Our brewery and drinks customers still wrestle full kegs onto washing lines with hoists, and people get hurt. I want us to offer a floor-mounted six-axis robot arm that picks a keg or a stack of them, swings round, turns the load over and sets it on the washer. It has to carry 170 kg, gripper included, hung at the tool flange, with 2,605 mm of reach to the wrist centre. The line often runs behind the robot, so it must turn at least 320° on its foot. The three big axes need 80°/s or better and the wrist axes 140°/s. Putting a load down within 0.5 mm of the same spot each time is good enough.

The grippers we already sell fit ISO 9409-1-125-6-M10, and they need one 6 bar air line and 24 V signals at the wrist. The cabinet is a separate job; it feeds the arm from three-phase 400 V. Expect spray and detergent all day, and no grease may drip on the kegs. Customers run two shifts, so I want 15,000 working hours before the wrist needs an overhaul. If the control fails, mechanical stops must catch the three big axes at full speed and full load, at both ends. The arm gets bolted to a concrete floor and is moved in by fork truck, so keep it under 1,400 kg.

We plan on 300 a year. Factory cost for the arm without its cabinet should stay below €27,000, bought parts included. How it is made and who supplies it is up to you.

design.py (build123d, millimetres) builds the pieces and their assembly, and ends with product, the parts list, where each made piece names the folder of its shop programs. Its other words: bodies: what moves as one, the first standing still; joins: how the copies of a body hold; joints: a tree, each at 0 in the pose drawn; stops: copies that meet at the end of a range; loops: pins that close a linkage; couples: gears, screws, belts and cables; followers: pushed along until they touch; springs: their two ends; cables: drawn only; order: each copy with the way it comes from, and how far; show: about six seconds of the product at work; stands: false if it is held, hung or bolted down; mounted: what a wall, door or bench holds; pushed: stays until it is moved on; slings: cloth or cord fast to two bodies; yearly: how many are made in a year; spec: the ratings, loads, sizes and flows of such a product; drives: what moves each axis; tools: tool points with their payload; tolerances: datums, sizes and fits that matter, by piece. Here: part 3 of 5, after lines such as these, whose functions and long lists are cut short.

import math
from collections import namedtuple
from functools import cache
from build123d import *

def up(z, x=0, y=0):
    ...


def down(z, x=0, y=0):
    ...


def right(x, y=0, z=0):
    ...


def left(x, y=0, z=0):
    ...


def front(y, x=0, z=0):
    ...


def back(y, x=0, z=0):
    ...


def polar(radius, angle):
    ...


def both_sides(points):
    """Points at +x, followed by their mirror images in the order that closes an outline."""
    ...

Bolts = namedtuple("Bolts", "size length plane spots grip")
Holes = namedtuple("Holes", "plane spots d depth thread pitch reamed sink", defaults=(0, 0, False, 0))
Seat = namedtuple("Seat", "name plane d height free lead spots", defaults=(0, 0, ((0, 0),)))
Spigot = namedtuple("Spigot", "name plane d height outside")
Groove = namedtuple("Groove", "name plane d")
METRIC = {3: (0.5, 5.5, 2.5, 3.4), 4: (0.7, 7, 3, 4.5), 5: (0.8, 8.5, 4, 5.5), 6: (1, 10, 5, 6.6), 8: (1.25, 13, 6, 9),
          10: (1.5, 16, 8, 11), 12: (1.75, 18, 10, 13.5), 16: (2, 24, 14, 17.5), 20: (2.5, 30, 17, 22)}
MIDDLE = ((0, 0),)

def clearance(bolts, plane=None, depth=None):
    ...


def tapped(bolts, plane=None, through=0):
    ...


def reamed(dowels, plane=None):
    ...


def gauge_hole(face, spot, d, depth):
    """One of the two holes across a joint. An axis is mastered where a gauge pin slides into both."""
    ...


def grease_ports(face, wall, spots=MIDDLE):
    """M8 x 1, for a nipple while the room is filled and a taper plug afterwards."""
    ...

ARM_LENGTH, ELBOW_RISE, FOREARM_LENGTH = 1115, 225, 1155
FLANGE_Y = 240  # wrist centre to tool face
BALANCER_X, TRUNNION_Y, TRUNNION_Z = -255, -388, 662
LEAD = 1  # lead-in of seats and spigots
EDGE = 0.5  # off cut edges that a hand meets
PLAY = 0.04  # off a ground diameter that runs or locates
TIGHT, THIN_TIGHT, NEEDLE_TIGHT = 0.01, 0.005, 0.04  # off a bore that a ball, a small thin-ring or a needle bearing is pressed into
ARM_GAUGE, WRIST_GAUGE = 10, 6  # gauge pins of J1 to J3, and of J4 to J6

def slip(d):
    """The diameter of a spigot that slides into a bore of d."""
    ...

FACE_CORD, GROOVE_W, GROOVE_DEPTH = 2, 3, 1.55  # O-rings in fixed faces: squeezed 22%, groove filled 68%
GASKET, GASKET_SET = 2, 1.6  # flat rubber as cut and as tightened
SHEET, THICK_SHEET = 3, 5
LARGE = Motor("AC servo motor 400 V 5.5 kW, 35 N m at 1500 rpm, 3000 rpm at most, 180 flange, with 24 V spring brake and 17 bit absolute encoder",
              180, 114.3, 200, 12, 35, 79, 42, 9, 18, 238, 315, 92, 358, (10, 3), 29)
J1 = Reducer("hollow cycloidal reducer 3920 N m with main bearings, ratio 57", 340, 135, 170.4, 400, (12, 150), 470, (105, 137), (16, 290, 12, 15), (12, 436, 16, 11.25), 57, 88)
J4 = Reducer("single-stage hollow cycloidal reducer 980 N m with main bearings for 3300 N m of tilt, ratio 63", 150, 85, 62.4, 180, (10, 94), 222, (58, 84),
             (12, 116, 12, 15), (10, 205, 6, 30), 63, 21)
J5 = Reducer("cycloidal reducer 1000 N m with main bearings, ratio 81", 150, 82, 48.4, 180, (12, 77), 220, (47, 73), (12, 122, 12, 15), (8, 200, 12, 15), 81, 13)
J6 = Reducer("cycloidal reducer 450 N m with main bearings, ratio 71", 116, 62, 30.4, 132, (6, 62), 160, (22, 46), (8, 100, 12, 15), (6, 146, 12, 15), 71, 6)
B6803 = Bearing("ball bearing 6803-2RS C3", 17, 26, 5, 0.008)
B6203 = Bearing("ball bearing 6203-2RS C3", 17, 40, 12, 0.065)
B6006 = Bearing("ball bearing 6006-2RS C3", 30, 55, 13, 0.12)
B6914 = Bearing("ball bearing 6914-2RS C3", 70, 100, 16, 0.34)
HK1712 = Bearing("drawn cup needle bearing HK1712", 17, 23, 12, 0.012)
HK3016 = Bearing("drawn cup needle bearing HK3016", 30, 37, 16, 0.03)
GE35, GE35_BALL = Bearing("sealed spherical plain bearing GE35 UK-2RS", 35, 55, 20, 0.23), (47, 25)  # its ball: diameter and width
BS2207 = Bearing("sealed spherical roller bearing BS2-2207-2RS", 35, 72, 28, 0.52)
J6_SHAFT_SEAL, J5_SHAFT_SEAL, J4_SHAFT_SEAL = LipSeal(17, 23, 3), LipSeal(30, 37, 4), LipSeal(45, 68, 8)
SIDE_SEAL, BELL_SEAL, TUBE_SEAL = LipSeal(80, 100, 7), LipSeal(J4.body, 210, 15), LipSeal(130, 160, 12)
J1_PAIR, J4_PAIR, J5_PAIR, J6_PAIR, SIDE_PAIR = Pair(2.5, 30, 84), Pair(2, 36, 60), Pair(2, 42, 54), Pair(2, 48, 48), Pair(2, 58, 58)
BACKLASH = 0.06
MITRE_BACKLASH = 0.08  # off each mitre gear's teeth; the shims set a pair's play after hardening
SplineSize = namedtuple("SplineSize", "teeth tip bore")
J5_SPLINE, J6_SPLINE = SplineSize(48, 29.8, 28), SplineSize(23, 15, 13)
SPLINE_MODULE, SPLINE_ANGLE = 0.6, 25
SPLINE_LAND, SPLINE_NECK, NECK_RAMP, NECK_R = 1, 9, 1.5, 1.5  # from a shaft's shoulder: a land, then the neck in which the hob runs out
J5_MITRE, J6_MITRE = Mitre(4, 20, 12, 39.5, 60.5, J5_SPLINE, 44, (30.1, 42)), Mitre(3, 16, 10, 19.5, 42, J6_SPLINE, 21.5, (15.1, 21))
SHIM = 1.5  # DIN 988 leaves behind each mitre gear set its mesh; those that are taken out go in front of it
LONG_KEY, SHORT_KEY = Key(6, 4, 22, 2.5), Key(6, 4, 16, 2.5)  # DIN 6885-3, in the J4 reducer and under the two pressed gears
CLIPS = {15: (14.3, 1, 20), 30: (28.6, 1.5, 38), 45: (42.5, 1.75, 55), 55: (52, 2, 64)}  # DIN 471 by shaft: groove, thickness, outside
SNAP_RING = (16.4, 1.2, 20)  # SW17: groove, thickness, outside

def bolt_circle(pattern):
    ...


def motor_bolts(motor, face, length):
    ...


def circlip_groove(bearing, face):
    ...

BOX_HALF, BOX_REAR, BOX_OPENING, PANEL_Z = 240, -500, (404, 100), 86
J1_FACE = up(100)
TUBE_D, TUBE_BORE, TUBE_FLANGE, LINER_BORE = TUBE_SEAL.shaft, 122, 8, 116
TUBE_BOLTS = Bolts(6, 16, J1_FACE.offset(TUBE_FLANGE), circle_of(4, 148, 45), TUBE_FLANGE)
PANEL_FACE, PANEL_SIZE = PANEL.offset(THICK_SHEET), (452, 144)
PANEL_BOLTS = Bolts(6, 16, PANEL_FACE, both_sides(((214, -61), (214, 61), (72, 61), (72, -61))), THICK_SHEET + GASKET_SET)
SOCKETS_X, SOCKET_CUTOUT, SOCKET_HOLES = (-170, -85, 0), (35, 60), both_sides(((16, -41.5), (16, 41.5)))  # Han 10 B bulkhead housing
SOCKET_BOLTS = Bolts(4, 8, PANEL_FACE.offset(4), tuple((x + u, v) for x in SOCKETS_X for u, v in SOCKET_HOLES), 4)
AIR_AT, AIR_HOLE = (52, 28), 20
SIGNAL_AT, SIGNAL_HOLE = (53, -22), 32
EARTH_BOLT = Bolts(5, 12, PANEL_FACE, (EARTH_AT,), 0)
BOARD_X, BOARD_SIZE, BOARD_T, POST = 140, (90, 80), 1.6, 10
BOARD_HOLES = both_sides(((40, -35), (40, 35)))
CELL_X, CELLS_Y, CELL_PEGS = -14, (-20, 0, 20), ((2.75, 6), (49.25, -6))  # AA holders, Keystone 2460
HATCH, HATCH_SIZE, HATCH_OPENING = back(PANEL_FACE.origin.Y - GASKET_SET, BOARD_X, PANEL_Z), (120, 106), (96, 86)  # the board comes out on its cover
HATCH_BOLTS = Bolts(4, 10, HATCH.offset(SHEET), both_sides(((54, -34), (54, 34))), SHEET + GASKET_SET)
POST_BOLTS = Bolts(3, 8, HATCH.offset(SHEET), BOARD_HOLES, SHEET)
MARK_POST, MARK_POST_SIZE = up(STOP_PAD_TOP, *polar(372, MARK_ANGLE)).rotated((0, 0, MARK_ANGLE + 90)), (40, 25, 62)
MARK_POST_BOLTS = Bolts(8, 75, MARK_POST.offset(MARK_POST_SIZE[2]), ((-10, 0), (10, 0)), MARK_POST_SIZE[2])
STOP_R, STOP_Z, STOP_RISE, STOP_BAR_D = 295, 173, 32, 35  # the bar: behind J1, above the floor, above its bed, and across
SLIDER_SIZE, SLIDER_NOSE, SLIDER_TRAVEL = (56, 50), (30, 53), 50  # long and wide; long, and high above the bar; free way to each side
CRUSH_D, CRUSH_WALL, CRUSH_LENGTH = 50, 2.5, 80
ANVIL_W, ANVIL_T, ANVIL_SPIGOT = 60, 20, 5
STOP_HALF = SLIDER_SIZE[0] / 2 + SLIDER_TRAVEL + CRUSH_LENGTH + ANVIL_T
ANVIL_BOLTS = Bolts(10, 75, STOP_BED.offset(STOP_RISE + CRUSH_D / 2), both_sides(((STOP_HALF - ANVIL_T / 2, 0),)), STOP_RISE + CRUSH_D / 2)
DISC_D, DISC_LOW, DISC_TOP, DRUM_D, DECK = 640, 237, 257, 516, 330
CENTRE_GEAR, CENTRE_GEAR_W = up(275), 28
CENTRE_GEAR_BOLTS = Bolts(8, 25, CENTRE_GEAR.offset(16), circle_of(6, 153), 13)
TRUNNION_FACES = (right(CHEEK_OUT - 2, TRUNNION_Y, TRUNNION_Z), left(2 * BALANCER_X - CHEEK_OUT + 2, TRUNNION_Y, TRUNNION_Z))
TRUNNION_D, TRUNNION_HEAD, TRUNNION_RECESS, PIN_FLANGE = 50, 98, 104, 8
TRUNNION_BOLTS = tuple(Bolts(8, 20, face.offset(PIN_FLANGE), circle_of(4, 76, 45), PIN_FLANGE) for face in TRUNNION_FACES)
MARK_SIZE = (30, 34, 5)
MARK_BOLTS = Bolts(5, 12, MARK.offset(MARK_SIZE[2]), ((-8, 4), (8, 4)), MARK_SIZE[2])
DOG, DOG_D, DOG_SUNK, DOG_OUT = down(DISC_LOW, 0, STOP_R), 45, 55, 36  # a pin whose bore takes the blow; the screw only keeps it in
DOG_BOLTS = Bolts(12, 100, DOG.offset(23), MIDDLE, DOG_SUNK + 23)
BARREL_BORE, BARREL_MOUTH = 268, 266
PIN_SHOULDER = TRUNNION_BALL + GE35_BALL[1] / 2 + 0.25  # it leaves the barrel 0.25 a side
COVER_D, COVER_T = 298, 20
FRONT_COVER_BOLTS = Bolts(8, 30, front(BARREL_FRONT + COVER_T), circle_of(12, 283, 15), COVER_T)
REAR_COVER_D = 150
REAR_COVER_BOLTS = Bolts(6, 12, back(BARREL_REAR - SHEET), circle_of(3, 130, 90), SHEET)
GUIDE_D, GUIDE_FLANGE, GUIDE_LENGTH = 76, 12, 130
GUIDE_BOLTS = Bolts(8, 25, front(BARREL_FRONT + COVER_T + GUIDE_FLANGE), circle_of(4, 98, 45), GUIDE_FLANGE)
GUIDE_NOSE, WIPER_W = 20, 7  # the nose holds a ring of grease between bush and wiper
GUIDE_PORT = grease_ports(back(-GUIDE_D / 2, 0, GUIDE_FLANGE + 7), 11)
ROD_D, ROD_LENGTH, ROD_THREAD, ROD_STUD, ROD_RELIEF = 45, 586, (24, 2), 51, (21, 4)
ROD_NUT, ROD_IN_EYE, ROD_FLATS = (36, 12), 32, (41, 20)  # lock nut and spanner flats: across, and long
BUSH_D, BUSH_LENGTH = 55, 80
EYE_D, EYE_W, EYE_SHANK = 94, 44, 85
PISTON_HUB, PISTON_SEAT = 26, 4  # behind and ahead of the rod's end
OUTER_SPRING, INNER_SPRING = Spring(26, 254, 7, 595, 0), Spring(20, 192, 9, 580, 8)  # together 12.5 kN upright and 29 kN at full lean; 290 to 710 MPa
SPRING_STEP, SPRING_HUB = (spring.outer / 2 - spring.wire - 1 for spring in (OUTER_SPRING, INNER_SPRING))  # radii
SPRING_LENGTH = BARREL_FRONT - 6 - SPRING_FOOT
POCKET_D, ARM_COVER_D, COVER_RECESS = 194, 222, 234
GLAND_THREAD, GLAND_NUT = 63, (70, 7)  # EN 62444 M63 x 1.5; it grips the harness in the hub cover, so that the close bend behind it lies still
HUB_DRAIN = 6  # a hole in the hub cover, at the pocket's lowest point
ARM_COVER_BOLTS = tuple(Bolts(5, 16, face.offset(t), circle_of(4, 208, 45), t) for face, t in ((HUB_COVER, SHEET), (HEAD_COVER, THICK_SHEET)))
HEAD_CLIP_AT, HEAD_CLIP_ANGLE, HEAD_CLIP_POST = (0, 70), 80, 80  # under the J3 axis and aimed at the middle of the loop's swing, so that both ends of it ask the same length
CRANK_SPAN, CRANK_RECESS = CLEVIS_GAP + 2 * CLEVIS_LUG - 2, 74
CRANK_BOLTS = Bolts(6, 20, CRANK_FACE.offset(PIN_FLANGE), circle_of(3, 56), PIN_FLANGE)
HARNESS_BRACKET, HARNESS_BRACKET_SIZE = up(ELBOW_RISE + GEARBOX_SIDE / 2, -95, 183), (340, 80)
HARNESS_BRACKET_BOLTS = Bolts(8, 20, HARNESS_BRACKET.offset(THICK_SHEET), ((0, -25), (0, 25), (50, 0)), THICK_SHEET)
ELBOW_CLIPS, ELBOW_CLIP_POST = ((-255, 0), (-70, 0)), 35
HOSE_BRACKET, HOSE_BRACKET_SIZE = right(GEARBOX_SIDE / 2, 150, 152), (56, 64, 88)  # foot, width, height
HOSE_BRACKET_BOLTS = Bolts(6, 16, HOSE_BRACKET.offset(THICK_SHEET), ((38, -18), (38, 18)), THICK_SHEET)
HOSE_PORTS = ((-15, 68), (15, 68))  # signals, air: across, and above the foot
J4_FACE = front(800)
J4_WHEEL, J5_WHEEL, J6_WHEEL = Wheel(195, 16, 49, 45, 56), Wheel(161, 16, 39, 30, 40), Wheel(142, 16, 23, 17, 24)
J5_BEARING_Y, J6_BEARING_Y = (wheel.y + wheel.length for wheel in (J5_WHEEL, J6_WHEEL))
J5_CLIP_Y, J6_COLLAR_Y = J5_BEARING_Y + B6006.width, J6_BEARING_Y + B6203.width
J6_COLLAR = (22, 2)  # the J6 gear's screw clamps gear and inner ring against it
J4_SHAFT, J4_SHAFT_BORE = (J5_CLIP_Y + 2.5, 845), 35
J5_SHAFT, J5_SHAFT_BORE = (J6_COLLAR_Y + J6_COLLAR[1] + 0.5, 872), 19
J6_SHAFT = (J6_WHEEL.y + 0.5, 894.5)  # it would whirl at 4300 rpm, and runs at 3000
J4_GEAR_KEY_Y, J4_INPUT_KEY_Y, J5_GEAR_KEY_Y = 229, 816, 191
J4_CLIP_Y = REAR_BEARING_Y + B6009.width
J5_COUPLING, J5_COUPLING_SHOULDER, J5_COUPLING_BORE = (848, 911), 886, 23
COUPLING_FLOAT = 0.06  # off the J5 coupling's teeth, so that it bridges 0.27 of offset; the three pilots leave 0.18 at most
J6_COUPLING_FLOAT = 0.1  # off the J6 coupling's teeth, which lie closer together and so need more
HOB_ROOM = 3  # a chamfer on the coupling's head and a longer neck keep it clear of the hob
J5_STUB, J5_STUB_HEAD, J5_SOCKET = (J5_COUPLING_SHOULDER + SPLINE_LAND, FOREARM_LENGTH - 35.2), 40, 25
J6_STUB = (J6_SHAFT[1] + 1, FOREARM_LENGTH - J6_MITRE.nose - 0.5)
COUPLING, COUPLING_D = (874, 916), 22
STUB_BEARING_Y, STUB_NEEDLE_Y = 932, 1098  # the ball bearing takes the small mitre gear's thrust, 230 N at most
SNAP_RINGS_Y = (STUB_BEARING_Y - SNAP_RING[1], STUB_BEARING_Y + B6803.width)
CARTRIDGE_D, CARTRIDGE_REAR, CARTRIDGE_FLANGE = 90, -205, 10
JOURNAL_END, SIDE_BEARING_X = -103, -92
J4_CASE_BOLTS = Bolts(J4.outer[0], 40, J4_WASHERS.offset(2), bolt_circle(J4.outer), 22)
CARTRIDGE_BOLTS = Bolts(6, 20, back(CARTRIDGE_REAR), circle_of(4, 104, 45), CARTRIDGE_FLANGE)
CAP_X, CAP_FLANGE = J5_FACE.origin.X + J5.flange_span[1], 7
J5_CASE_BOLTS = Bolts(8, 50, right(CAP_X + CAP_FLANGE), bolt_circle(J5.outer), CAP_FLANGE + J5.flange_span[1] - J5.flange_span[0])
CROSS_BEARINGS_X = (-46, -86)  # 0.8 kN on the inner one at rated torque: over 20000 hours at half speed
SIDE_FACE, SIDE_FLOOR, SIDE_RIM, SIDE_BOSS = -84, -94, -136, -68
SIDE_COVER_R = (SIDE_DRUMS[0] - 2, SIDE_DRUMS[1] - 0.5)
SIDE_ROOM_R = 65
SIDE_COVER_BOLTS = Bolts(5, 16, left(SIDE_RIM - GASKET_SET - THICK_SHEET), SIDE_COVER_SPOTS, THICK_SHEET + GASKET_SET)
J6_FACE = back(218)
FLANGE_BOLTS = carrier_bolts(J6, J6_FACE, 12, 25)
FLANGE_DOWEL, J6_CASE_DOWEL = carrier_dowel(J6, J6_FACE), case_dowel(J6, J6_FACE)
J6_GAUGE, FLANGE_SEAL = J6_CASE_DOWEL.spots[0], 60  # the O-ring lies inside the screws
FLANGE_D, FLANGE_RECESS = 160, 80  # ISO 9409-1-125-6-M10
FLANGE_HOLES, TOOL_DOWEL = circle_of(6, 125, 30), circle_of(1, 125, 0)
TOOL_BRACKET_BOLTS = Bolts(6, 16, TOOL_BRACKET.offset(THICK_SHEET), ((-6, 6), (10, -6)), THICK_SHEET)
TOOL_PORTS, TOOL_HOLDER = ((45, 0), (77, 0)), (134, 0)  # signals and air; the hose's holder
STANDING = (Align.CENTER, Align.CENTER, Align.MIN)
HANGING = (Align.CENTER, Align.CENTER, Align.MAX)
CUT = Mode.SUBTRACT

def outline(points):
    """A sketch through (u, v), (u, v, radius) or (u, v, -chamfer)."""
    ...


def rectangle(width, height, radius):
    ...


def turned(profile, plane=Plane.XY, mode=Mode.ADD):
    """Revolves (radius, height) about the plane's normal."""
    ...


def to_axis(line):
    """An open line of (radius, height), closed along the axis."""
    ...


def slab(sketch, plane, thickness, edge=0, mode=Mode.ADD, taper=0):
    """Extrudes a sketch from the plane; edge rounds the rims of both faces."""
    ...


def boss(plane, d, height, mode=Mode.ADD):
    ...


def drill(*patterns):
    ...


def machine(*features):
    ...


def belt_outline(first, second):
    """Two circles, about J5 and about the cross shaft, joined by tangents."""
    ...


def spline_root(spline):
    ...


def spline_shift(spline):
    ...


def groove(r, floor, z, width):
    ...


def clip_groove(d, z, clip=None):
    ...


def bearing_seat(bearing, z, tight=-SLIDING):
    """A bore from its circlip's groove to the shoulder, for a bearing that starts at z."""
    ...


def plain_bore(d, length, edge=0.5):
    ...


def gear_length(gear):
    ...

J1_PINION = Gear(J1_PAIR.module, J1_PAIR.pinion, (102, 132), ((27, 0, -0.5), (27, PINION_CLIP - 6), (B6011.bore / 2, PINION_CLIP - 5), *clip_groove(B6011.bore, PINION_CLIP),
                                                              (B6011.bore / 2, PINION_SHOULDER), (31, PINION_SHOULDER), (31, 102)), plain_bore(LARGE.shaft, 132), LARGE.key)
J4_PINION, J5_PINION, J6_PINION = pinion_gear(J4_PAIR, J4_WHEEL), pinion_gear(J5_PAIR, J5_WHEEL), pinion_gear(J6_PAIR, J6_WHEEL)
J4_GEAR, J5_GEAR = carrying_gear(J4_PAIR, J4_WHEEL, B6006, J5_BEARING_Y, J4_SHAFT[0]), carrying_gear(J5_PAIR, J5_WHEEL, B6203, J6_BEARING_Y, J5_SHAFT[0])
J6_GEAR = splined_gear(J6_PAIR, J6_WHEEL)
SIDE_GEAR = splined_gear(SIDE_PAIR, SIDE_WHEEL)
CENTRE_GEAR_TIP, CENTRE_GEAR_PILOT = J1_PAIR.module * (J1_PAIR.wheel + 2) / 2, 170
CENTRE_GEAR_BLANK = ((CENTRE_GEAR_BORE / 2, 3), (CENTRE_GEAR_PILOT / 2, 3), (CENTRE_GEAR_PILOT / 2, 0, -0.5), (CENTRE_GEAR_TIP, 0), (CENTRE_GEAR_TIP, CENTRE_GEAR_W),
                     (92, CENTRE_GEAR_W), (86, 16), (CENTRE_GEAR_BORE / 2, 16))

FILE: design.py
CENTRE_GEAR_HOLES = clearance(CENTRE_GEAR_BOLTS, up(16))
CROSS_NOSE, CROSS_END = J6_MITRE.nose - 3, 121.5  # from the wrist's middle plane
END_THREAD = Bolts(6, 16, Plane.XY, MIDDLE, 2.5)  # in a shaft's end, which stops 0.5 short of its gear's washer


def gap_half_angle(module, teeth, radius, pressure, backlash):
    """Half the angle between two involute teeth at a radius, in degrees."""
    pitch_r = module * teeth / 2
    involute = lambda r: math.tan(a := math.acos(min(1, pitch_r * math.cos(math.radians(pressure)) / r))) - a
    return math.degrees(math.pi / (2 * teeth) + backlash / (2 * pitch_r) - involute(pitch_r) + involute(radius))


def flank(module, teeth, over=0, backlash=None):
    """Radius and half gap angle at a flank's root, at the foot and middle of its involute, and at its tip."""
    pitch_r = module * teeth / 2
    root, tip = pitch_r - 1.25 * module, pitch_r + module + over
    foot = max(pitch_r * math.cos(math.radians(20)), root + 0.25 * module)
    return [(r, gap_half_angle(module, teeth, r, 20, backlash or BACKLASH * module)) for r in (root, foot, 0.55 * foot + 0.45 * tip, tip)]


def spline_flank(spline, play, *root):
    """Radius and half gap angle, from just inside the hub's bore to just outside the shaft's tips."""
    thinner = play - 2 * SPLINE_MODULE * spline_shift(spline) * math.tan(math.radians(SPLINE_ANGLE))
    return [(d / 2, gap_half_angle(SPLINE_MODULE, spline.teeth, d / 2, SPLINE_ANGLE, thinner)) for d in (*root, spline.bore - 0.1, (spline.bore + spline.tip) / 2, spline.tip + 0.2)]


def toothed(side, teeth):
    """A wheel with its first tooth on +x; the last three places of its flank lie on an arc."""
    step, edges = 360 / teeth, []
    for k in range(teeth):
        rise, fall = ([polar(r, k * step + way * (step / 2 - a)) for r, a in side] for way in (-1, 1))
        edges += [Edge.make_line(rise[-1], fall[-1]), Edge.make_line(fall[0], polar(side[0][0], (k + 0.5) * step + side[0][1]))]
        for line in (rise, fall):
            edges += [Edge.make_three_point_arc(*line[-3:]), *(Edge.make_line(root, line[-3]) for root in line[:-3])]
    with BuildSketch(mode=Mode.PRIVATE) as sketch:
        add(Face(Wire.combine(edges)[0]))
    return sketch.sketch


def cut_hub_spline(spline, start, end, thinner=0):
    extrude(up(start) * toothed(spline_flank(spline, -PLAY - thinner), spline.teeth), end - start, mode=CUT)


def cut_shaft_spline(spline, start, end, thinner=0):
    with BuildSketch(up(start), mode=Mode.PRIVATE) as gaps:
        Circle(spline.tip / 2 + 1)
        add(toothed(spline_flank(spline, thinner, spline_root(spline)), spline.teeth), mode=CUT)
    extrude(gaps.sketch, end - start, mode=CUT)


def keyway_top(bore, key):
    return bore / 2 + key[1] + 0.3


def cut_keyway(bore, key, length):
    Box(keyway_top(bore, key), key[0], length, align=(Align.MIN, Align.CENTER, Align.MIN), mode=CUT)


def cut_key_seat(d, key, z):
    with BuildSketch(right(d / 2 - key.sunk, 0, z), mode=Mode.PRIVATE) as seat:
        SlotOverall(key.length, key.width, rotation=90)
    extrude(seat.sketch, key.height, mode=CUT)


def gear_blank(gear, over=0):
    tip, (start, end) = gear.module * (gear.teeth + 2) / 2 + over, gear.span
    return (*(p for p in gear.hub if p[1] <= start), (tip, start), (tip, end), *(p for p in gear.hub if p[1] >= end), *reversed(gear.inside))


def spur_gear(gear):
    with BuildPart() as part:
        turned(gear_blank(gear, 1))
        extrude(toothed(flank(gear.module, gear.teeth), gear.teeth), gear_length(gear), mode=Mode.INTERSECT)
        if isinstance(gear.fit, SplineSize):
            cut_hub_spline(gear.fit, 0, gear_length(gear))
        else:
            cut_keyway(2 * gear.inside[-1][0], gear.fit, gear_length(gear))
    return part.part


def make_j1_pinion():
    return spur_gear(J1_PINION)


def make_j4_pinion():
    return spur_gear(J4_PINION)


def make_j5_pinion():
    return spur_gear(J5_PINION)


def make_j6_pinion():
    return spur_gear(J6_PINION)


def make_j4_gear():
    return spur_gear(J4_GEAR)


def make_j5_gear():
    return spur_gear(J5_GEAR)


def make_j6_gear():
    return spur_gear(J6_GEAR)


@cache
def make_side_gear():
    return spur_gear(SIDE_GEAR)


def make_centre_gear():
    with BuildPart() as gear:
        turned([(p[0] + (p[0] == CENTRE_GEAR_TIP), *p[1:]) for p in CENTRE_GEAR_BLANK])
        extrude(toothed(flank(J1_PAIR.module, J1_PAIR.wheel), J1_PAIR.wheel), CENTRE_GEAR_W, mode=Mode.INTERSECT)
        drill(CENTRE_GEAR_HOLES)
    return gear.part


def cone_distance(mitre):
    return mitre.module * mitre.teeth / math.sqrt(2)


def on_cone(distance, height):
    """Radius and z of a place that lies along the 45 degree pitch cone and above it."""
    return (distance + height) / math.sqrt(2), (distance - height) / math.sqrt(2)


def mitre_blank(mitre):
    outer, inner = cone_distance(mitre), cone_distance(mitre) - mitre.face
    rim, bore = on_cone(outer, -1.25 * mitre.module - 4), mitre.spline.bore / 2
    return ((bore, mitre.nose, -0.3), (inner * math.sqrt(2) - mitre.nose, mitre.nose), on_cone(inner, mitre.module * inner / outer), on_cone(outer, mitre.module),
            rim, (mitre.hub / 2, rim[1]), (mitre.hub / 2, mitre.heel, -0.5), (bore, mitre.heel, -1))


def mitre_gap(mitre):
    """One flank of a gap at the teeth's large end, from the root up, with the gap's middle on +x. Every flank line runs to the apex."""
    outer, points = cone_distance(mitre), []
    for radius, angle in flank(mitre.module, mitre.teeth * math.sqrt(2), 0.6, MITRE_BACKLASH):
        along, across = polar(radius, angle)
        r, z = on_cone(outer, along - outer)
        points.append(Vector(r, across, z))
    return points


def mitre_gear(mitre):
    sections = []
    for size in (0.6, 1.1):
        a, b = ([Vector(p.X, way * p.Y, p.Z) * size for p in mitre_gap(mitre)] for way in (1, -1))
        sections.append(Face(Wire([Edge.make_line(b[0], a[0]), Edge.make_line(*a[:2]), Edge.make_three_point_arc(*a[1:]), Edge.make_line(a[3], b[3]),
                                   Edge.make_three_point_arc(*b[:0:-1]), Edge.make_line(b[1], b[0])])))
    with BuildPart() as gear:
        turned(mitre_blank(mitre))
        gap = loft(sections, ruled=True, mode=Mode.PRIVATE)
        with PolarLocations(0, mitre.teeth, 180 / mitre.teeth):
            add(gap, mode=CUT)
        cut_hub_spline(mitre.spline, mitre.nose, mitre.heel)
    return gear.part


@cache
def make_large_mitre_gear():
    return mitre_gear(J5_MITRE)


@cache
def make_small_mitre_gear():
    return mitre_gear(J6_MITRE)


# A splined end runs from a shoulder to the shaft's tip.
SplinedEnd = namedtuple("SplinedEnd", "spline shoulder tip neck", defaults=(SPLINE_NECK,))
# profile: (radius, z) from z = 0; splines: (spline, start and end of its cut); keys: (diameter, key, z)
Shaft = namedtuple("Shaft", "profile splines keys threads")


def neck_and_teeth(end, overrun=0):
    way = math.copysign(1, end.tip - end.shoulder)
    return end.shoulder + way * SPLINE_LAND, end.shoulder + way * (SPLINE_LAND + end.neck - overrun)


def spline_blank(end, *clips):
    """Land, neck and the blank of the teeth, in the order of rising z."""
    (neck, teeth), tip, root = neck_and_teeth(end), end.spline.tip / 2, spline_root(end.spline) / 2 - 0.05
    grooves = [p for z in clips for p in clip_groove(end.spline.tip, z)]
    ramp = math.copysign(NECK_RAMP, teeth - neck)
    line = ((tip, end.shoulder), (tip, neck), (root, neck + ramp, NECK_R), (root, teeth - ramp, NECK_R), (tip, teeth))
    return (*line, *grooves, (tip, end.tip, -0.8)) if end.tip > end.shoulder else ((tip, end.tip, -0.8), *grooves, *reversed(line))


def shaft_of(profile, ends=(), keys=(), tapped_end=None):
    """A shaft that is laid out in its place, moved back to its own origin. tapped_end: down or up."""
    start, stop = min(p[1] for p in profile), max(p[1] for p in profile)
    splines = [(end.spline, sorted((neck_and_teeth(end, NECK_RAMP + 0.5)[1] - start, end.tip - start))) for end in ends]
    holes = [tapped(END_THREAD, up(stop - start) if tapped_end is up else down(0))] if tapped_end else []
    return Shaft([(r, z - start, *edge) for r, z, *edge in profile], splines, [(d, key, z - start) for d, key, z in keys], holes)


def tube(span, bore, seal, needle, outside):
    """Its rear end is bored for the lip seal, and its front end for the needle bearing, of the shaft within."""
    (start, end), lip, seat = span, seal.outside / 2, (needle.outside - NEEDLE_TIGHT) / 2
    return ((bore / 2, start + seal.width), (lip, start + seal.width), (lip, start, -0.5), *outside, (seat, end, -0.5), (seat, end - needle.width), (bore / 2, end - needle.width))


J4_R, J5_R, J6_R = (wheel.bore / 2 for wheel in (J4_WHEEL, J5_WHEEL, J6_WHEEL))
J4_PLUG_R = J4_R - PLAY / 2
J4_TUBE = shaft_of(tube(J4_SHAFT, J4_SHAFT_BORE, J5_SHAFT_SEAL, HK3016, ((J4_R, J4_SHAFT[0], -0.5), *clip_groove(2 * J4_R, J4_CLIP_Y), (J4_R, J4_FACE.origin.Y),
                                                                         (J4_PLUG_R, J4_FACE.origin.Y), (J4_PLUG_R, J4_SHAFT[1], -1))),
                   keys=((2 * J4_R, SHORT_KEY, J4_GEAR_KEY_Y), (2 * J4_R, LONG_KEY, J4_INPUT_KEY_Y)))
J5_PLUG = SplinedEnd(J5_SPLINE, J4_SHAFT[1] + 2, J5_SHAFT[1])
J5_TUBE = shaft_of(tube(J5_SHAFT, J5_SHAFT_BORE, J6_SHAFT_SEAL, HK1712, ((J5_R, J5_SHAFT[0], -0.5), *clip_groove(2 * J5_R, J5_CLIP_Y), (J5_R, J5_PLUG.shoulder), *spline_blank(J5_PLUG)[1:])),
                   (J5_PLUG,), ((2 * J5_R, SHORT_KEY, J5_GEAR_KEY_Y),))
J6_ENDS = (SplinedEnd(J6_SPLINE, J6_BEARING_Y + SPLINE_LAND, J6_SHAFT[0]), SplinedEnd(J6_SPLINE, COUPLING[0] - 1.5, J6_SHAFT[1]))
J6_STUB_ENDS = (SplinedEnd(J6_SPLINE, COUPLING[1] + 1.5, J6_STUB[0]), SplinedEnd(J6_SPLINE, FOREARM_LENGTH - J6_MITRE.heel - SHIM, J6_STUB[1]))
CROSS_ENDS = (SplinedEnd(J6_SPLINE, J6_MITRE.heel + SHIM, CROSS_NOSE), SplinedEnd(J6_SPLINE, B6203.width - CROSS_BEARINGS_X[1] - SPLINE_LAND, CROSS_END))
CROSS_CLIP, CROSS_COLLAR = J6_MITRE.nose - CLIPS[15][1], 23


def collar(r, z, d, width):
    return (r, z), (d / 2, z), (d / 2, z + width), (r, z + width)


def splined_bar(ends, grooves):
    return to_axis((*spline_blank(ends[0]), (J6_R, ends[0].shoulder, -0.3), *grooves, (J6_R, ends[1].shoulder, -0.3), *spline_blank(ends[1])))


J6_BAR = shaft_of(splined_bar(J6_ENDS, collar(J6_R, J6_COLLAR_Y, *J6_COLLAR)), J6_ENDS, tapped_end=down)
J6_STUB_BAR = shaft_of(splined_bar(J6_STUB_ENDS, [p for y in SNAP_RINGS_Y for p in clip_groove(2 * J6_R, y, SNAP_RING)]), J6_STUB_ENDS, tapped_end=up)
CROSS_BAR = shaft_of(to_axis((*spline_blank(CROSS_ENDS[0], CROSS_CLIP), (CROSS_COLLAR / 2, CROSS_ENDS[0].shoulder), (CROSS_COLLAR / 2, -CROSS_BEARINGS_X[0]), (J6_R, -CROSS_BEARINGS_X[0]),
                              (J6_R, CROSS_ENDS[1].shoulder, -0.5), *spline_blank(CROSS_ENDS[1]))), CROSS_ENDS, tapped_end=up)
J5_STUB_END, J5_STUB_CLIP = SplinedEnd(J5_SPLINE, FOREARM_LENGTH - J5_MITRE.heel - SHIM, J5_STUB[1]), FOREARM_LENGTH - J5_MITRE.nose
J5_STUB_SHOULDER, STUB_NEEDLE_R = FOREARM_LENGTH + CARTRIDGE_REAR, (HK1712.outside - NEEDLE_TIGHT) / 2
SOCKET_R, CHIP_ROOM = J5_SPLINE.bore / 2, (31.5, 8)  # behind the socket's teeth, for the broach


def spline_socket(y):
    return (SOCKET_R, y, -1.5), *groove(SOCKET_R, CHIP_ROOM[0] / 2, y + J5_SOCKET, CHIP_ROOM[1])


QUILL_END, QUILL_FLOOR = SplinedEnd(J5_SPLINE, J5_COUPLING_SHOULDER, J5_COUPLING[1], SPLINE_NECK + HOB_ROOM), J5_COUPLING[0] + J5_SOCKET + CHIP_ROOM[1] + 0.5
J5_QUILL = shaft_of(((J5_STUB_HEAD / 2, J5_COUPLING[0], -1), (J5_STUB_HEAD / 2, QUILL_END.shoulder, -HOB_ROOM), *spline_blank(QUILL_END),
                     (J5_COUPLING_BORE / 2, QUILL_END.tip, -0.5), (J5_COUPLING_BORE / 2, QUILL_FLOOR), (SOCKET_R, QUILL_FLOOR), *reversed(spline_socket(J5_COUPLING[0]))), (QUILL_END,))
J5_STUB_INSIDE = (*spline_socket(J5_STUB[0]), (SOCKET_R, STUB_BEARING_Y - 4.5),
                  ((B6803.outside - THIN_TIGHT) / 2, STUB_BEARING_Y - 3.5), *bearing_seat(B6803, STUB_BEARING_Y, THIN_TIGHT), (11.5, SNAP_RINGS_Y[1]), (11.5, SNAP_RINGS_Y[1] + 3),
                  (J5_SHAFT_BORE / 2, SNAP_RINGS_Y[1] + 3), (J5_SHAFT_BORE / 2, STUB_NEEDLE_Y), (STUB_NEEDLE_R, STUB_NEEDLE_Y), (STUB_NEEDLE_R, J5_STUB[1], -0.5))
J5_STUB_TUBE = shaft_of(((J5_STUB_HEAD / 2, J5_STUB[0], -1), (J5_STUB_HEAD / 2, J5_STUB_SHOULDER, -1.5), (J5_R, J5_STUB_SHOULDER), (J5_R, J5_STUB_END.shoulder),
                         *spline_blank(J5_STUB_END, J5_STUB_CLIP)[1:], *reversed(J5_STUB_INSIDE)), (J5_STUB_END,))
COUPLING_LENGTH = COUPLING[1] - COUPLING[0]
COUPLING_PROFILE = (*plain_bore(COUPLING_D, COUPLING_LENGTH), (J6_SPLINE.bore / 2, COUPLING_LENGTH, -1), (J6_SPLINE.bore / 2, 0, -1))
SPACER_LENGTH = CROSS_BEARINGS_X[0] - CROSS_BEARINGS_X[1] - B6203.width
SPACER_PROFILE = (*plain_bore(CROSS_COLLAR, SPACER_LENGTH, 0.3), *reversed(plain_bore(B6203.bore + 0.1, SPACER_LENGTH, 0.3)))
SLEEVE_LENGTH = SIDE_BOSS - SIDE_BEARING_X - B6914.width
SLEEVE_PROFILE = (*plain_bore(SIDE_SEAL.shaft, SLEEVE_LENGTH), *reversed(plain_bore(B6914.bore - 0.06, SLEEVE_LENGTH)))  # the side case's lip seal runs on it
CARTRIDGE_LENGTH = -J5_MITRE.heel - SHIM - CARTRIDGE_REAR
CARTRIDGE_SEAT = (B6006.outside - TIGHT) / 2
CARTRIDGE_PROFILE = ((24, B6006.width), (CARTRIDGE_SEAT, B6006.width), (CARTRIDGE_SEAT, 0, -0.5), (60, 0, -1), (60, CARTRIDGE_FLANGE), (slip(CARTRIDGE_D) / 2, CARTRIDGE_FLANGE),
                     (slip(CARTRIDGE_D) / 2, 38), (35, 48), (35, CARTRIDGE_LENGTH, -1), (CARTRIDGE_SEAT, CARTRIDGE_LENGTH, -0.5), (CARTRIDGE_SEAT, CARTRIDGE_LENGTH - B6006.width),
                     (24, CARTRIDGE_LENGTH - B6006.width))


def drive_shaft(shaft, thinner=0):
    with BuildPart() as part:
        turned(shaft.profile)
        for spline, span in shaft.splines:
            cut_shaft_spline(spline, *span, thinner)
        for seat in shaft.keys:
            cut_key_seat(*seat)
        drill(*shaft.threads)
    return part.part


def make_j4_shaft():
    return drive_shaft(J4_TUBE)


def make_j5_shaft():
    return drive_shaft(J5_TUBE)


def make_j6_shaft():
    return drive_shaft(J6_BAR)


def socket_shaft(shaft, thinner=0):
    with BuildPart() as part:
        add(drive_shaft(shaft, thinner))
        cut_hub_spline(J5_SPLINE, 0, J5_SOCKET, thinner)
    return part.part


def make_j5_stub_shaft():
    return socket_shaft(J5_STUB_TUBE)


def make_j5_coupling():
    return socket_shaft(J5_QUILL, COUPLING_FLOAT)


def make_j6_stub_shaft():
    return drive_shaft(J6_STUB_BAR)


def make_j6_coupling():
    with BuildPart() as sleeve:
        turned(COUPLING_PROFILE)
        cut_hub_spline(J6_SPLINE, 0, COUPLING_LENGTH, J6_COUPLING_FLOAT)
    return sleeve.part


@cache
def make_cross_shaft():
    return drive_shaft(CROSS_BAR)


@cache
def make_bearing_spacer():
    return lathe_piece(SPACER_PROFILE)


def make_seal_sleeve():
    return lathe_piece(SLEEVE_PROFILE)


CARTRIDGE_HOLES = clearance(CARTRIDGE_BOLTS, down(0))


def make_bearing_cartridge():
    with BuildPart() as cartridge:
        turned(CARTRIDGE_PROFILE)
        drill(CARTRIDGE_HOLES)
    return cartridge.part


# ---------------------------------------------------------------- other turned and milled pieces

TUBE_LENGTH, TUBE_PILOT, TUBE_RIM = DECK - 6 - J1_FACE.origin.Z, 7, 160
CABLE_TUBE_PROFILE = ((TUBE_BORE / 2, -TUBE_PILOT, -0.5), (slip(TUBE_D) / 2, -TUBE_PILOT, -1), (slip(TUBE_D) / 2, 0), (TUBE_RIM / 2, 0), (TUBE_RIM / 2, TUBE_FLANGE, -0.5),
                      (TUBE_D / 2, TUBE_FLANGE), (TUBE_D / 2, TUBE_LENGTH, -1), (TUBE_BORE / 2, TUBE_LENGTH, -0.5))
# The harness twists in a greased plastic liner, which hangs in the tube by its rim and covers both of its edges
LINER_R, LINER_ENDS = TUBE_BORE / 2 - 0.1, (-TUBE_PILOT - 4, TUBE_LENGTH + 6)
LINER_PROFILE = ((LINER_BORE / 2, LINER_ENDS[0] + 5), (LINER_BORE / 2 + 0.6, LINER_ENDS[0] + 2), (LINER_BORE / 2 + 2, LINER_ENDS[0]), (LINER_R, LINER_ENDS[0]), (LINER_R, TUBE_LENGTH),
                 (TUBE_D / 2 - 1, TUBE_LENGTH), (TUBE_D / 2 - 1, LINER_ENDS[1], -1), (LINER_BORE / 2 + 3, LINER_ENDS[1]), (LINER_BORE / 2 + 1, LINER_ENDS[1] - 2), (LINER_BORE / 2, TUBE_LENGTH))
CABLE_TUBE_HOLES = clearance(TUBE_BOLTS, up(TUBE_FLANGE))
FLANGE_T = FLANGE_Y - J6_FACE.origin.Y
TOOL_FLANGE_PROFILE = to_axis(((J6.carrier / 2, 0), (J6.carrier / 2, -4, -0.5), (FLANGE_D / 2, -4, -1), (FLANGE_D / 2, FLANGE_T, -1), (FLANGE_RECESS / 2, FLANGE_T, -0.5), (FLANGE_RECESS / 2, FLANGE_T - 8)))
TOOL_FLANGE_POCKETS = Seat("counterbores", up(FLANGE_BOLTS.grip), 14, FLANGE_T - FLANGE_BOLTS.grip, spots=FLANGE_BOLTS.spots)
TOOL_FLANGE_HOLES = (clearance(FLANGE_BOLTS, up(FLANGE_BOLTS.grip)), Holes(up(FLANGE_T), FLANGE_HOLES, 10, 17, 14, 1.5))
TOOL_PIN_HOLES = (Holes(up(FLANGE_T), TOOL_DOWEL, 10, 12, reamed=True), gauge_hole(up(FLANGE_T), J6_GAUGE, WRIST_GAUGE, FLANGE_T + 6), reamed(FLANGE_DOWEL, down(0)))
FLANGE_GROOVE, FLANGE_PORT = Groove("O-ring groove", down(0), FLANGE_SEAL), grease_ports(up(FLANGE_T - 8), FLANGE_T - 8)
WRIST_CAP_PROFILE = to_axis(((71, 20), (80, 14), (80, 4.5), (J5.body / 2, 4.5), (J5.body / 2, GROOVE_DEPTH), (J5.body / 2 + GROOVE_W, GROOVE_DEPTH), (J5.body / 2 + GROOVE_W, 0),
                             (J5.flange / 2, 0), (J5.flange / 2, CAP_FLANGE, -1), (93, CAP_FLANGE), (88, 18), (78, 27), (36, 27), (33, 30)))
CAP_PORT = grease_ports(up(30), 10)
WRIST_CAP_HOLES = (clearance(J5_CASE_BOLTS, down(0), CAP_FLANGE), CAP_PORT)
SPRING_PILOTS = ((SPRING_STEP, 0), (SPRING_STEP, INNER_SPRING.step, -1), (SPRING_HUB, INNER_SPRING.step), (SPRING_HUB, 16, -2))  # from the outer spring's seat
FRONT_COVER_PROFILE = ((GUIDE_D / 2, -22), *((r, -6 - z, *edge) for r, z, *edge in reversed(SPRING_PILOTS)), (slip(BARREL_MOUTH) / 2, -6, -1), (slip(BARREL_MOUTH) / 2, 0),
                       (COVER_D / 2, 0), (COVER_D / 2, COVER_T, -0.5), (GUIDE_D / 2, COVER_T, -1))
FRONT_COVER_HOLES = (clearance(FRONT_COVER_BOLTS, up(COVER_T)), tapped(GUIDE_BOLTS, up(COVER_T)))
GUIDE_FLOOR, GUIDE_END = GUIDE_FLANGE - BUSH_LENGTH, GUIDE_FLANGE + GUIDE_NOSE
ROD_GUIDE_PROFILE = ((24, -GUIDE_LENGTH), (35, -GUIDE_LENGTH, -2), (35, -45), (slip(GUIDE_D) / 2, -42), (slip(GUIDE_D) / 2, 0), (59, 0), (59, GUIDE_FLANGE, -1), (GUIDE_D / 2, GUIDE_FLANGE),
                     (GUIDE_D / 2, GUIDE_END, -1), (BUSH_D / 2, GUIDE_END, -0.5), (BUSH_D / 2, GUIDE_FLOOR), (24, GUIDE_FLOOR))
ROD_GUIDE_HOLES = (clearance(GUIDE_BOLTS, up(GUIDE_FLANGE)), GUIDE_PORT)
ROD_BUSH_PROFILE = ((ROD_D / 2, 0, -1), (BUSH_D / 2 + 0.045, 0, -1), (BUSH_D / 2 + 0.045, BUSH_LENGTH, -0.5), (ROD_D / 2, BUSH_LENGTH, -1))  # 0.09 tight
ROD_R = (ROD_D - 0.16) / 2  # the chrome and the pressed bush take up 0.1 of this
ROD_PROFILE = to_axis(((ROD_R, 0, -1), (ROD_R, ROD_LENGTH, -1), (ROD_RELIEF[0] / 2, ROD_LENGTH), (ROD_RELIEF[0] / 2, ROD_LENGTH + ROD_RELIEF[1]),
                       (ROD_THREAD[0] / 2, ROD_LENGTH + ROD_RELIEF[1]), (ROD_THREAD[0] / 2, ROD_LENGTH + ROD_STUD, -1.5)))
FLATS_Z = ROD_LENGTH - 4 - ROD_FLATS[1] / 2
PISTON_BOLT = Bolts(20, 60, down(-PISTON_HUB), MIDDLE, PISTON_HUB)
PISTON_PROFILE = ((11, -PISTON_HUB), (45, -PISTON_HUB), (114, -12), (128, -12, -2), (128, PISTON_SEAT, -1), *((r, PISTON_SEAT + z, *edge) for r, z, *edge in SPRING_PILOTS),
                  (ROD_D / 2, PISTON_SEAT + SPRING_PILOTS[-1][1], -1), (ROD_D / 2, 0), (11, 0))
PIN_R = (GE35.bore - 0.02) / 2
PIN_STEP = BALANCER_X + PIN_SHOULDER - TRUNNION_FACES[0].origin.X

TRUNNION_PROFILE = to_axis(((PIN_R, PIN_STEP - GE35_BALL[1], -1), (PIN_R, PIN_STEP), ((TRUNNION_D - 0.02) / 2, PIN_STEP, -0.5), ((TRUNNION_D - 0.02) / 2, 0), (TRUNNION_HEAD / 2, 0),
                            (TRUNNION_HEAD / 2, PIN_FLANGE, -1), (26, PIN_FLANGE), (23, PIN_FLANGE + 3)))
TRUNNION_HOLES = clearance(TRUNNION_BOLTS[0], up(PIN_FLANGE))
CRANK_PIN_PROFILE = to_axis(((PIN_R, -CRANK_SPAN, -1), (PIN_R, 0), (35, 0), (35, PIN_FLANGE, -1)))
CRANK_PIN_HOLES = clearance(CRANK_BOLTS, up(PIN_FLANGE))
EYE_THREAD = Holes(back(-EYE_SHANK), MIDDLE, ROD_THREAD[0], ROD_IN_EYE + 8, ROD_IN_EYE + 4, ROD_THREAD[1])
EYE_SEATS = (Seat("bearing seat", up(-BS2207.width / 2), BS2207.outside - TIGHT, (EYE_W + BS2207.width) / 2, 0, LEAD), circlip_groove(BS2207, up(BS2207.width / 2)),
             Seat("clearance bore", up(-EYE_W / 2 - 1), 65, (EYE_W - BS2207.width) / 2 + 1))
EYE_OUTLINE = both_sides(((EYE_W / 2, -EYE_SHANK, 3), (EYE_W / 2, -54, 20), (EYE_D / 2, -22, 30), (EYE_D / 2, EYE_D / 2, EYE_D / 2 - 1)))


def lathe_piece(profile, *holes):
    with BuildPart() as piece:
        turned(profile)
        drill(*holes)
    return piece.part


def make_cable_tube():
    return lathe_piece(CABLE_TUBE_PROFILE, CABLE_TUBE_HOLES)


def make_tube_liner():
    return lathe_piece(LINER_PROFILE)


def make_tool_flange():
    with BuildPart() as flange:
        turned(TOOL_FLANGE_PROFILE)
        machine(TOOL_FLANGE_POCKETS, FLANGE_GROOVE)
        drill(*TOOL_FLANGE_HOLES, *TOOL_PIN_HOLES, FLANGE_PORT)
    return flange.part


def make_wrist_cap():
    return lathe_piece(WRIST_CAP_PROFILE, *WRIST_CAP_HOLES)


def make_front_cover():
    return lathe_piece(FRONT_COVER_PROFILE, *FRONT_COVER_HOLES)


def make_rod_guide():
    return lathe_piece(ROD_GUIDE_PROFILE, *ROD_GUIDE_HOLES)


def make_rod_bush():
    return lathe_piece(ROD_BUSH_PROFILE)


def make_pull_rod():
    with BuildPart() as rod:
        turned(ROD_PROFILE)
        drill(tapped(PISTON_BOLT))
        with Locations(right(ROD_FLATS[0] / 2, 0, FLATS_Z), left(-ROD_FLATS[0] / 2, 0, FLATS_Z)):
            Box(ROD_D, ROD_FLATS[1], ROD_D, align=STANDING, mode=CUT)
    return rod.part


def make_spring_plate():
    return lathe_piece(PISTON_PROFILE)


@cache
def make_trunnion_pin():
    return lathe_piece(TRUNNION_PROFILE, TRUNNION_HOLES)


def make_crank_pin():
    return lathe_piece(CRANK_PIN_PROFILE, CRANK_PIN_HOLES)


def make_rod_eye():
    with BuildPart() as eye:
        extrude(outline(EYE_OUTLINE), EYE_W / 2, both=True)
        machine(*EYE_SEATS)
        drill(EYE_THREAD)
    return eye.part


@cache
def ring(bore, outside, height):
    with BuildPart() as part:
        Cylinder(outside / 2, height, align=STANDING)
        Cylinder(bore / 2, height, align=STANDING, mode=CUT)
    return part.part


def fitted_spring(spring):
    return ring(spring.outer - 2 * spring.wire, spring.outer, SPRING_LENGTH - 2 * spring.step)


def make_outer_spring():
    return fitted_spring(OUTER_SPRING)


def make_inner_spring():
    return fitted_spring(INNER_SPRING)


MARK_POST_HOLES = clearance(MARK_POST_BOLTS, up(MARK_POST_SIZE[2]))
TICK = (1, 0.3)  # width and depth of a zero line


def make_zero_post():
    with BuildPart() as post:
        extrude(rectangle(*MARK_POST_SIZE[:2], 0), MARK_POST_SIZE[2])
        drill(MARK_POST_HOLES)
        with Locations(up(MARK_POST_SIZE[2])):
            Box(TICK[0], MARK_POST_SIZE[1], TICK[1], align=HANGING, mode=CUT)
    return post.part


# ---------------------------------------------------------------- J1's end stop

DOG_LENGTH, DOG_HOLE, DOG_POCKET = DOG_SUNK + DOG_OUT, METRIC[DOG_BOLTS.size][3], 20
DOG_PROFILE = (*plain_bore(DOG_D - PLAY, DOG_LENGTH, 1), (DOG_POCKET / 2, DOG_LENGTH), (DOG_POCKET / 2, DOG_BOLTS.grip), (DOG_HOLE / 2, DOG_BOLTS.grip), (DOG_HOLE / 2, 0))
STOP_BAR_PROFILE = to_axis(tuple((slip(STOP_BAR_D) / 2, side * (STOP_HALF - 0.5), -1) for side in (-1, 1)))
STOP_BAR_HOLES = Holes(front(STOP_BAR_D / 2), tuple((0, x) for x, _ in ANVIL_BOLTS.spots), METRIC[ANVIL_BOLTS.size][3], STOP_BAR_D + 1)
ANVIL_SEATS = (Spigot("spigot", up(ANVIL_T), CRUSH_D - 2 * CRUSH_WALL - 0.2, ANVIL_SPIGOT, 92), Seat("bore", up(-1), STOP_BAR_D, ANVIL_T + ANVIL_SPIGOT + 1, 0, 0.5))
ANVIL_HOLE = clearance(ANVIL_BOLTS._replace(spots=MIDDLE), front(CRUSH_D / 2, 0, ANVIL_T / 2))
SLIDER_SOLE = STOP_RISE - 0.3  # it rides just over the bed, which keeps it upright
SLIDER_OUTLINE = both_sides(((SLIDER_SIZE[0] / 2, -SLIDER_SOLE), (SLIDER_SIZE[0] / 2, CRUSH_D / 2 + 1), (SLIDER_NOSE[0] / 2, CRUSH_D / 2 + 1), (SLIDER_NOSE[0] / 2, SLIDER_NOSE[1])))
SLIDER_BORE = Seat("bore", up(-SLIDER_SIZE[0] / 2 - 1), STOP_BAR_D, SLIDER_SIZE[0] + 1, 0, 0.5)


def make_stop_dog():
    return lathe_piece(DOG_PROFILE)


def make_stop_bar():
    return lathe_piece(STOP_BAR_PROFILE, STOP_BAR_HOLES)


def make_crush_tube():
    return ring(CRUSH_D - 2 * CRUSH_WALL, CRUSH_D, CRUSH_LENGTH)


@cache
def make_stop_anvil():
    with BuildPart() as anvil:
        slab(outline(both_sides(((ANVIL_W / 2, -STOP_RISE), (ANVIL_W / 2, CRUSH_D / 2)))), Plane.XY, ANVIL_T + ANVIL_SPIGOT)
        machine(*ANVIL_SEATS)
        drill(ANVIL_HOLE)
    return anvil.part


def make_stop_slider():
    with BuildPart() as slider:
        extrude(Plane.ZY * outline(SLIDER_OUTLINE), SLIDER_SIZE[1] / 2, both=True)
        machine(SLIDER_BORE)
    return slider.part


# ---------------------------------------------------------------- sheet and board

def plate(sketch, thickness, *holes):
    """A flat piece; holes: (diameter, places)."""
    with BuildPart() as part:
        with BuildSketch():
            add(sketch)
            for d, spots in holes:
                with Locations(*spots):
                    Circle(d / 2, mode=CUT)
        extrude(amount=thickness)
    return part.part


def edges_broken(blank):
    """A flat piece with both edges of its outline chamfered."""
    with BuildPart() as part:
        add(blank)
        chamfer([edge for face in part.faces().filter_by(Plane.XY) for edge in face.outer_wire().edges()], EDGE)
    return part.part


def screw_holes(bolts):
    return METRIC[bolts.size][3], bolts.spots


PANEL_THREADS = tuple(tapped(bolts, up(THICK_SHEET, x), THICK_SHEET) for bolts, x in ((SOCKET_BOLTS, 0), (EARTH_BOLT, 0), (HATCH_BOLTS, BOARD_X)))


def connector_blank():
    with BuildPart() as panel:
        add(plate(rectangle(*PANEL_SIZE, 8), THICK_SHEET, screw_holes(PANEL_BOLTS), (AIR_HOLE + 0.5, (AIR_AT,)), (SIGNAL_HOLE + 0.5, (SIGNAL_AT,))))
        for x in SOCKETS_X:
            slab(rectangle(*SOCKET_CUTOUT, 2), up(0, x), THICK_SHEET, mode=CUT)
        slab(rectangle(*HATCH_OPENING, 4), up(0, BOARD_X), THICK_SHEET, mode=CUT)
    return panel.part


def make_connector_plate():
    with BuildPart() as panel:
        add(edges_broken(connector_blank()))
        drill(*PANEL_THREADS)
    return panel.part


def gasket(outside, opening, bolts):
    with BuildPart() as part:
        add(plate(outside, GASKET, screw_holes(bolts)))
        slab(opening, Plane.XY, GASKET, mode=CUT)
    return part.part


def make_plate_gasket():
    return gasket(rectangle(*PANEL_SIZE, 8), rectangle(*BOX_OPENING, 10), PANEL_BOLTS)


def make_battery_gasket():
    return gasket(rectangle(*HATCH_SIZE, 6), rectangle(*HATCH_OPENING, 4), HATCH_BOLTS)


def make_side_gasket():
    return gasket(belt_outline(*SIDE_COVER_R), belt_outline(SIDE_ROOM_R + 2, SIDE_ROOM_R), SIDE_COVER_BOLTS)


def make_battery_cover():
    return plate(rectangle(*HATCH_SIZE, 6), SHEET, screw_holes(HATCH_BOLTS), screw_holes(POST_BOLTS))


def make_rear_cover():
    return plate(Circle(REAR_COVER_D / 2), SHEET, screw_holes(REAR_COVER_BOLTS))


def make_hub_cover():
    return plate(Circle(ARM_COVER_D / 2), SHEET, screw_holes(ARM_COVER_BOLTS[0]), (GLAND_THREAD + 0.5, MIDDLE), (HUB_DRAIN, ((0, (POCKET_D - HUB_DRAIN) / 2),)))


def make_head_cover():
    return plate(Circle(ARM_COVER_D / 2), THICK_SHEET, screw_holes(ARM_COVER_BOLTS[1]), (METRIC[8][3], (HEAD_CLIP_AT,)))


def make_side_cover():
    return plate(belt_outline(*SIDE_COVER_R), THICK_SHEET, screw_holes(SIDE_COVER_BOLTS))


def make_tool_bracket():
    end = TOOL_HOLDER[0] + 16
    blade = outline(((-16, -22, 5), (end, -22, 10), (end, 22, 10), (-16, 22, 5)))
    return plate(blade, THICK_SHEET, screw_holes(TOOL_BRACKET_BOLTS), (AIR_HOLE + 0.5, TOOL_PORTS), (METRIC[8][3], (TOOL_HOLDER,)))


def harness_blank():
    blade = Pos(-105, 0) * rectangle(*HARNESS_BRACKET_SIZE, 16)
    return plate(blade, THICK_SHEET, screw_holes(HARNESS_BRACKET_BOLTS), (METRIC[8][3], ELBOW_CLIPS))


def make_harness_bracket():
    return edges_broken(harness_blank())


def make_hose_bracket():
    (foot, width, height), t = HOSE_BRACKET_SIZE, THICK_SHEET
    with BuildPart() as bracket:
        extrude(Plane.XZ * outline(((0, 0, 2 * t), (foot, 0), (foot, t), (t, t, t), (t, height), (0, height))), width / 2, both=True)
        drill(clearance(HOSE_BRACKET_BOLTS, up(t)))
        for port in HOSE_PORTS:
            boss(right(0, *port), AIR_HOLE + 0.5, t, CUT)
    return bracket.part


def make_zero_plate():
    width, height, thickness = MARK_SIZE
    notched = both_sides(((2, height / 2), (width / 2, height / 2, 2), (width / 2, -height / 2, 2)))[::-1]
    return plate(outline((*notched, (0, height / 2 - 4))), thickness, screw_holes(MARK_BOLTS))


def make_battery_board():  # keeps the encoders' turn counts
    return plate(rectangle(*BOARD_SIZE, 0), BOARD_T, (3.2, BOARD_HOLES), (2.65, [(CELL_X + u, y + v) for y in CELLS_Y for u, v in CELL_PEGS]))


# ---------------------------------------------------------------- bought pieces: motors (flange face at z = 0, shaft toward -z)

def motor_section(motor, inset=1):
    half, flat = motor.side / 2 - inset, motor.side * 0.31
    with BuildSketch(mode=Mode.PRIVATE) as section:
        add(outline(both_sides(((flat, -half, 4), (half, -flat, 4), (half, flat, 4), (flat, half, 4)))))
        with PolarLocations(motor.pitch_d / 2 + 2, 4, 45):
            Circle(motor.bolt + 1, mode=CUT)
        if motor is LARGE:
            with PolarLocations(half, 4), GridLocations(0, 28, 1, 4):
                Rectangle(2, 3, mode=CUT)
    return section.sketch


def motor_inside(motor):
    """Diameters of stator, rotor and bearings, and where the iron starts and ends."""
    return motor.side - 26, motor.side / 2, 2 * motor.shaft + 2, motor.flange + 12, motor.seam - 26


def motor_sockets(motor):
    """Where the power and the encoder plug are screwed on."""
    power = up(motor.end, 0, 69) if motor is LARGE else right(motor.side / 2 - 1, 22, motor.end - 26)
    return power, right(motor.side / 2, -14, (motor.end + motor.cap) / 2 - 2)


@cache
def make_motor_housing(motor):
    stator, _, bearing, start, end = motor_inside(motor)
    with BuildPart() as housing:
        extrude(rectangle(motor.side, motor.side, -motor.bolt), motor.flange)
        extrude(motor_section(motor), motor.seam - 1.5)
        extrude(motor_section(motor, 2.5), motor.seam)
        turned(to_axis((((motor.pilot - PLAY) / 2, -5, -0.5), ((motor.pilot - PLAY) / 2, 0))))
        turned(to_axis(((motor.collar / 2 + 0.05, -5), (motor.collar / 2 + 0.05, 4), (bearing / 2, 4), (bearing / 2, start - 4), (stator / 2, start - 4), (stator / 2, end + 4),
                        (bearing / 2, end + 4), (bearing / 2, motor.seam - 4), (motor.collar / 2, motor.seam - 4), (motor.collar / 2, motor.seam))), mode=CUT)
        drill(clearance(motor_bolts(motor, Plane.XY, 0)))
    return housing.part


@cache
def make_motor_stator(motor):
    stator, rotor, _, start, end = motor_inside(motor)
    inner, outer = rotor / 2 + 0.8, stator / 2
    return lathe_piece(((inner, start + 16), (inner + 4, start + 16), (inner + 4, start, 4), (outer - 4, start, 4), (outer - 4, start + 16), (outer, start + 16),
                        (outer, end - 16), (outer - 4, end - 16), (outer - 4, end, 4), (inner + 4, end, 4), (inner + 4, end - 16), (inner, end - 16)))


def make_motor_bearing(motor):
    return ring(motor.shaft + 0.06, motor_inside(motor)[2], 15)


def shaft_thread(motor):
    return tapped(Bolts(motor.bolt, 2.25 * motor.bolt, down(-motor.reach), MIDDLE, 0))


@cache
def make_motor_rotor(motor):  # shaft with key, magnets, brake disc and code disc
    _, rotor, _, start, end = motor_inside(motor)
    r, disc, code = motor.shaft / 2, motor.seam + 10, motor.end + 14
    with BuildPart() as part:
        turned(to_axis(((r, -motor.reach, -1), (r, -motor.neck), (motor.collar / 2, -motor.neck), (motor.collar / 2, 3.9), (r, 3.9), (r, start + 16), (rotor / 2, start + 16),
                        (rotor / 2, end - 16), (r + 3, end - 16), (r + 3, motor.seam - 19.1), (r, motor.seam - 19.1), (r, disc), (rotor / 2 + 10, disc), (rotor / 2 + 10, disc + 6),
                        (5, disc + 6), (5, code), (26, code), (26, code + 2))))
        with BuildSketch(right(r - 3, 0, -(motor.reach + motor.neck) / 2)):
            SlotOverall(motor.reach - motor.neck - 10, motor.key[0], rotation=90)
        extrude(amount=3 + motor.key[1])
        drill(shaft_thread(motor))
    return part.part


@cache
def make_motor_brake(motor):
    rotor, disc = motor_inside(motor)[1], motor.seam + 10
    with BuildPart() as brake:
        extrude(up(motor.seam) * motor_section(motor), motor.end - motor.seam - 8)
        extrude(up(motor.seam) * motor_section(motor, 4), motor.end - motor.seam)
        turned(to_axis(((motor.collar / 2, motor.seam), (motor.collar / 2, disc - 0.2), (rotor / 2 + 13, disc - 0.2), (rotor / 2 + 13, disc + 6.2), (12, disc + 6.2), (12, motor.end))), mode=CUT)
        boss(motor_sockets(motor)[0], power_plug(motor).thread, 10)
    return brake.part


@cache
def make_motor_encoder(motor):
    with BuildPart() as encoder:
        turned(to_axis(((motor.cap_d / 2, motor.end), (motor.cap_d / 2 - 2, motor.cap - 2, 5), (22, motor.cap - 2), (20, motor.cap))))
        slab(outline(((20, -30, 4), (motor.side / 2, -30, 4), (motor.side / 2, 6, 4), (20, 22, 4))), up(motor.end), motor.cap - motor.end - 8)
        boss(up(motor.end), 56, 20, CUT)
        boss(motor_sockets(motor)[1], ENCODER_PLUG.thread, 10)
    return encoder.part


Plug = namedtuple("Plug", "thread d rise length")
LARGE_PLUG, POWER_PLUG, ENCODER_PLUG = Plug(32, 44, 30, 90), Plug(23, 27, 25, 72), Plug(17, 21, 22, 62)


def power_plug(motor):
    return LARGE_PLUG if motor is LARGE else POWER_PLUG


@cache
def make_plug(plug):
    r = plug.d / 2
    with BuildPart() as part:
        turned(to_axis(((r + 0.5, 0), (r + 0.5, plug.rise + r + 2, 5))))
        turned(to_axis(((r - 2, 0), (r - 2, r + 9), (r, r + 9), (r, r + 27), (r - 1.5, r + 27), (r - 1.5, plug.length, -3))), right(0, 0, plug.rise))
        boss(Plane.XY, plug.thread, 10, CUT)
    return part.part


# ---------------------------------------------------------------- bought pieces: reducers (carrier face at z = 0)

O_CORD, SEAL_W = 3, 8


def carrier_threads(unit):
    return tapped(Bolts(unit.inner[0], 2 * unit.inner[0], down(0), bolt_circle(unit.inner), 0))


J4_CASE_THREADS = tapped(J4_CASE_BOLTS, up(J4.flange_span[1]), J4.flange_span[1] - J4.flange_span[0])
J1_INPUT_TOP = CENTRE_GEAR.origin.Z + 3 - J1_FACE.origin.Z
J1_INPUT_THREADS = tapped(CENTRE_GEAR_BOLTS, up(J1_INPUT_TOP))
INPUT_RACES = {J1: 90, J4: 64, J5: 40, J6: 30}  # where an input runs in its carrier
INPUT_LENGTH = 135  # from the motor's face


def o_ring_z(unit):
    return unit.flange_span[0] - 6 if unit is J5 else unit.flange_span[1] + 5


def main_bearing(unit, play=0):
    """The opposed races of the angular-contact pair, by which the carrier is held in its case."""
    r, z = (unit.carrier - PLAY) / 2 + play, unit.flange_span[0] + 2
    return (r, z), (r + 4, z + 2), (r + 4, z + 14), (r, z + 16)
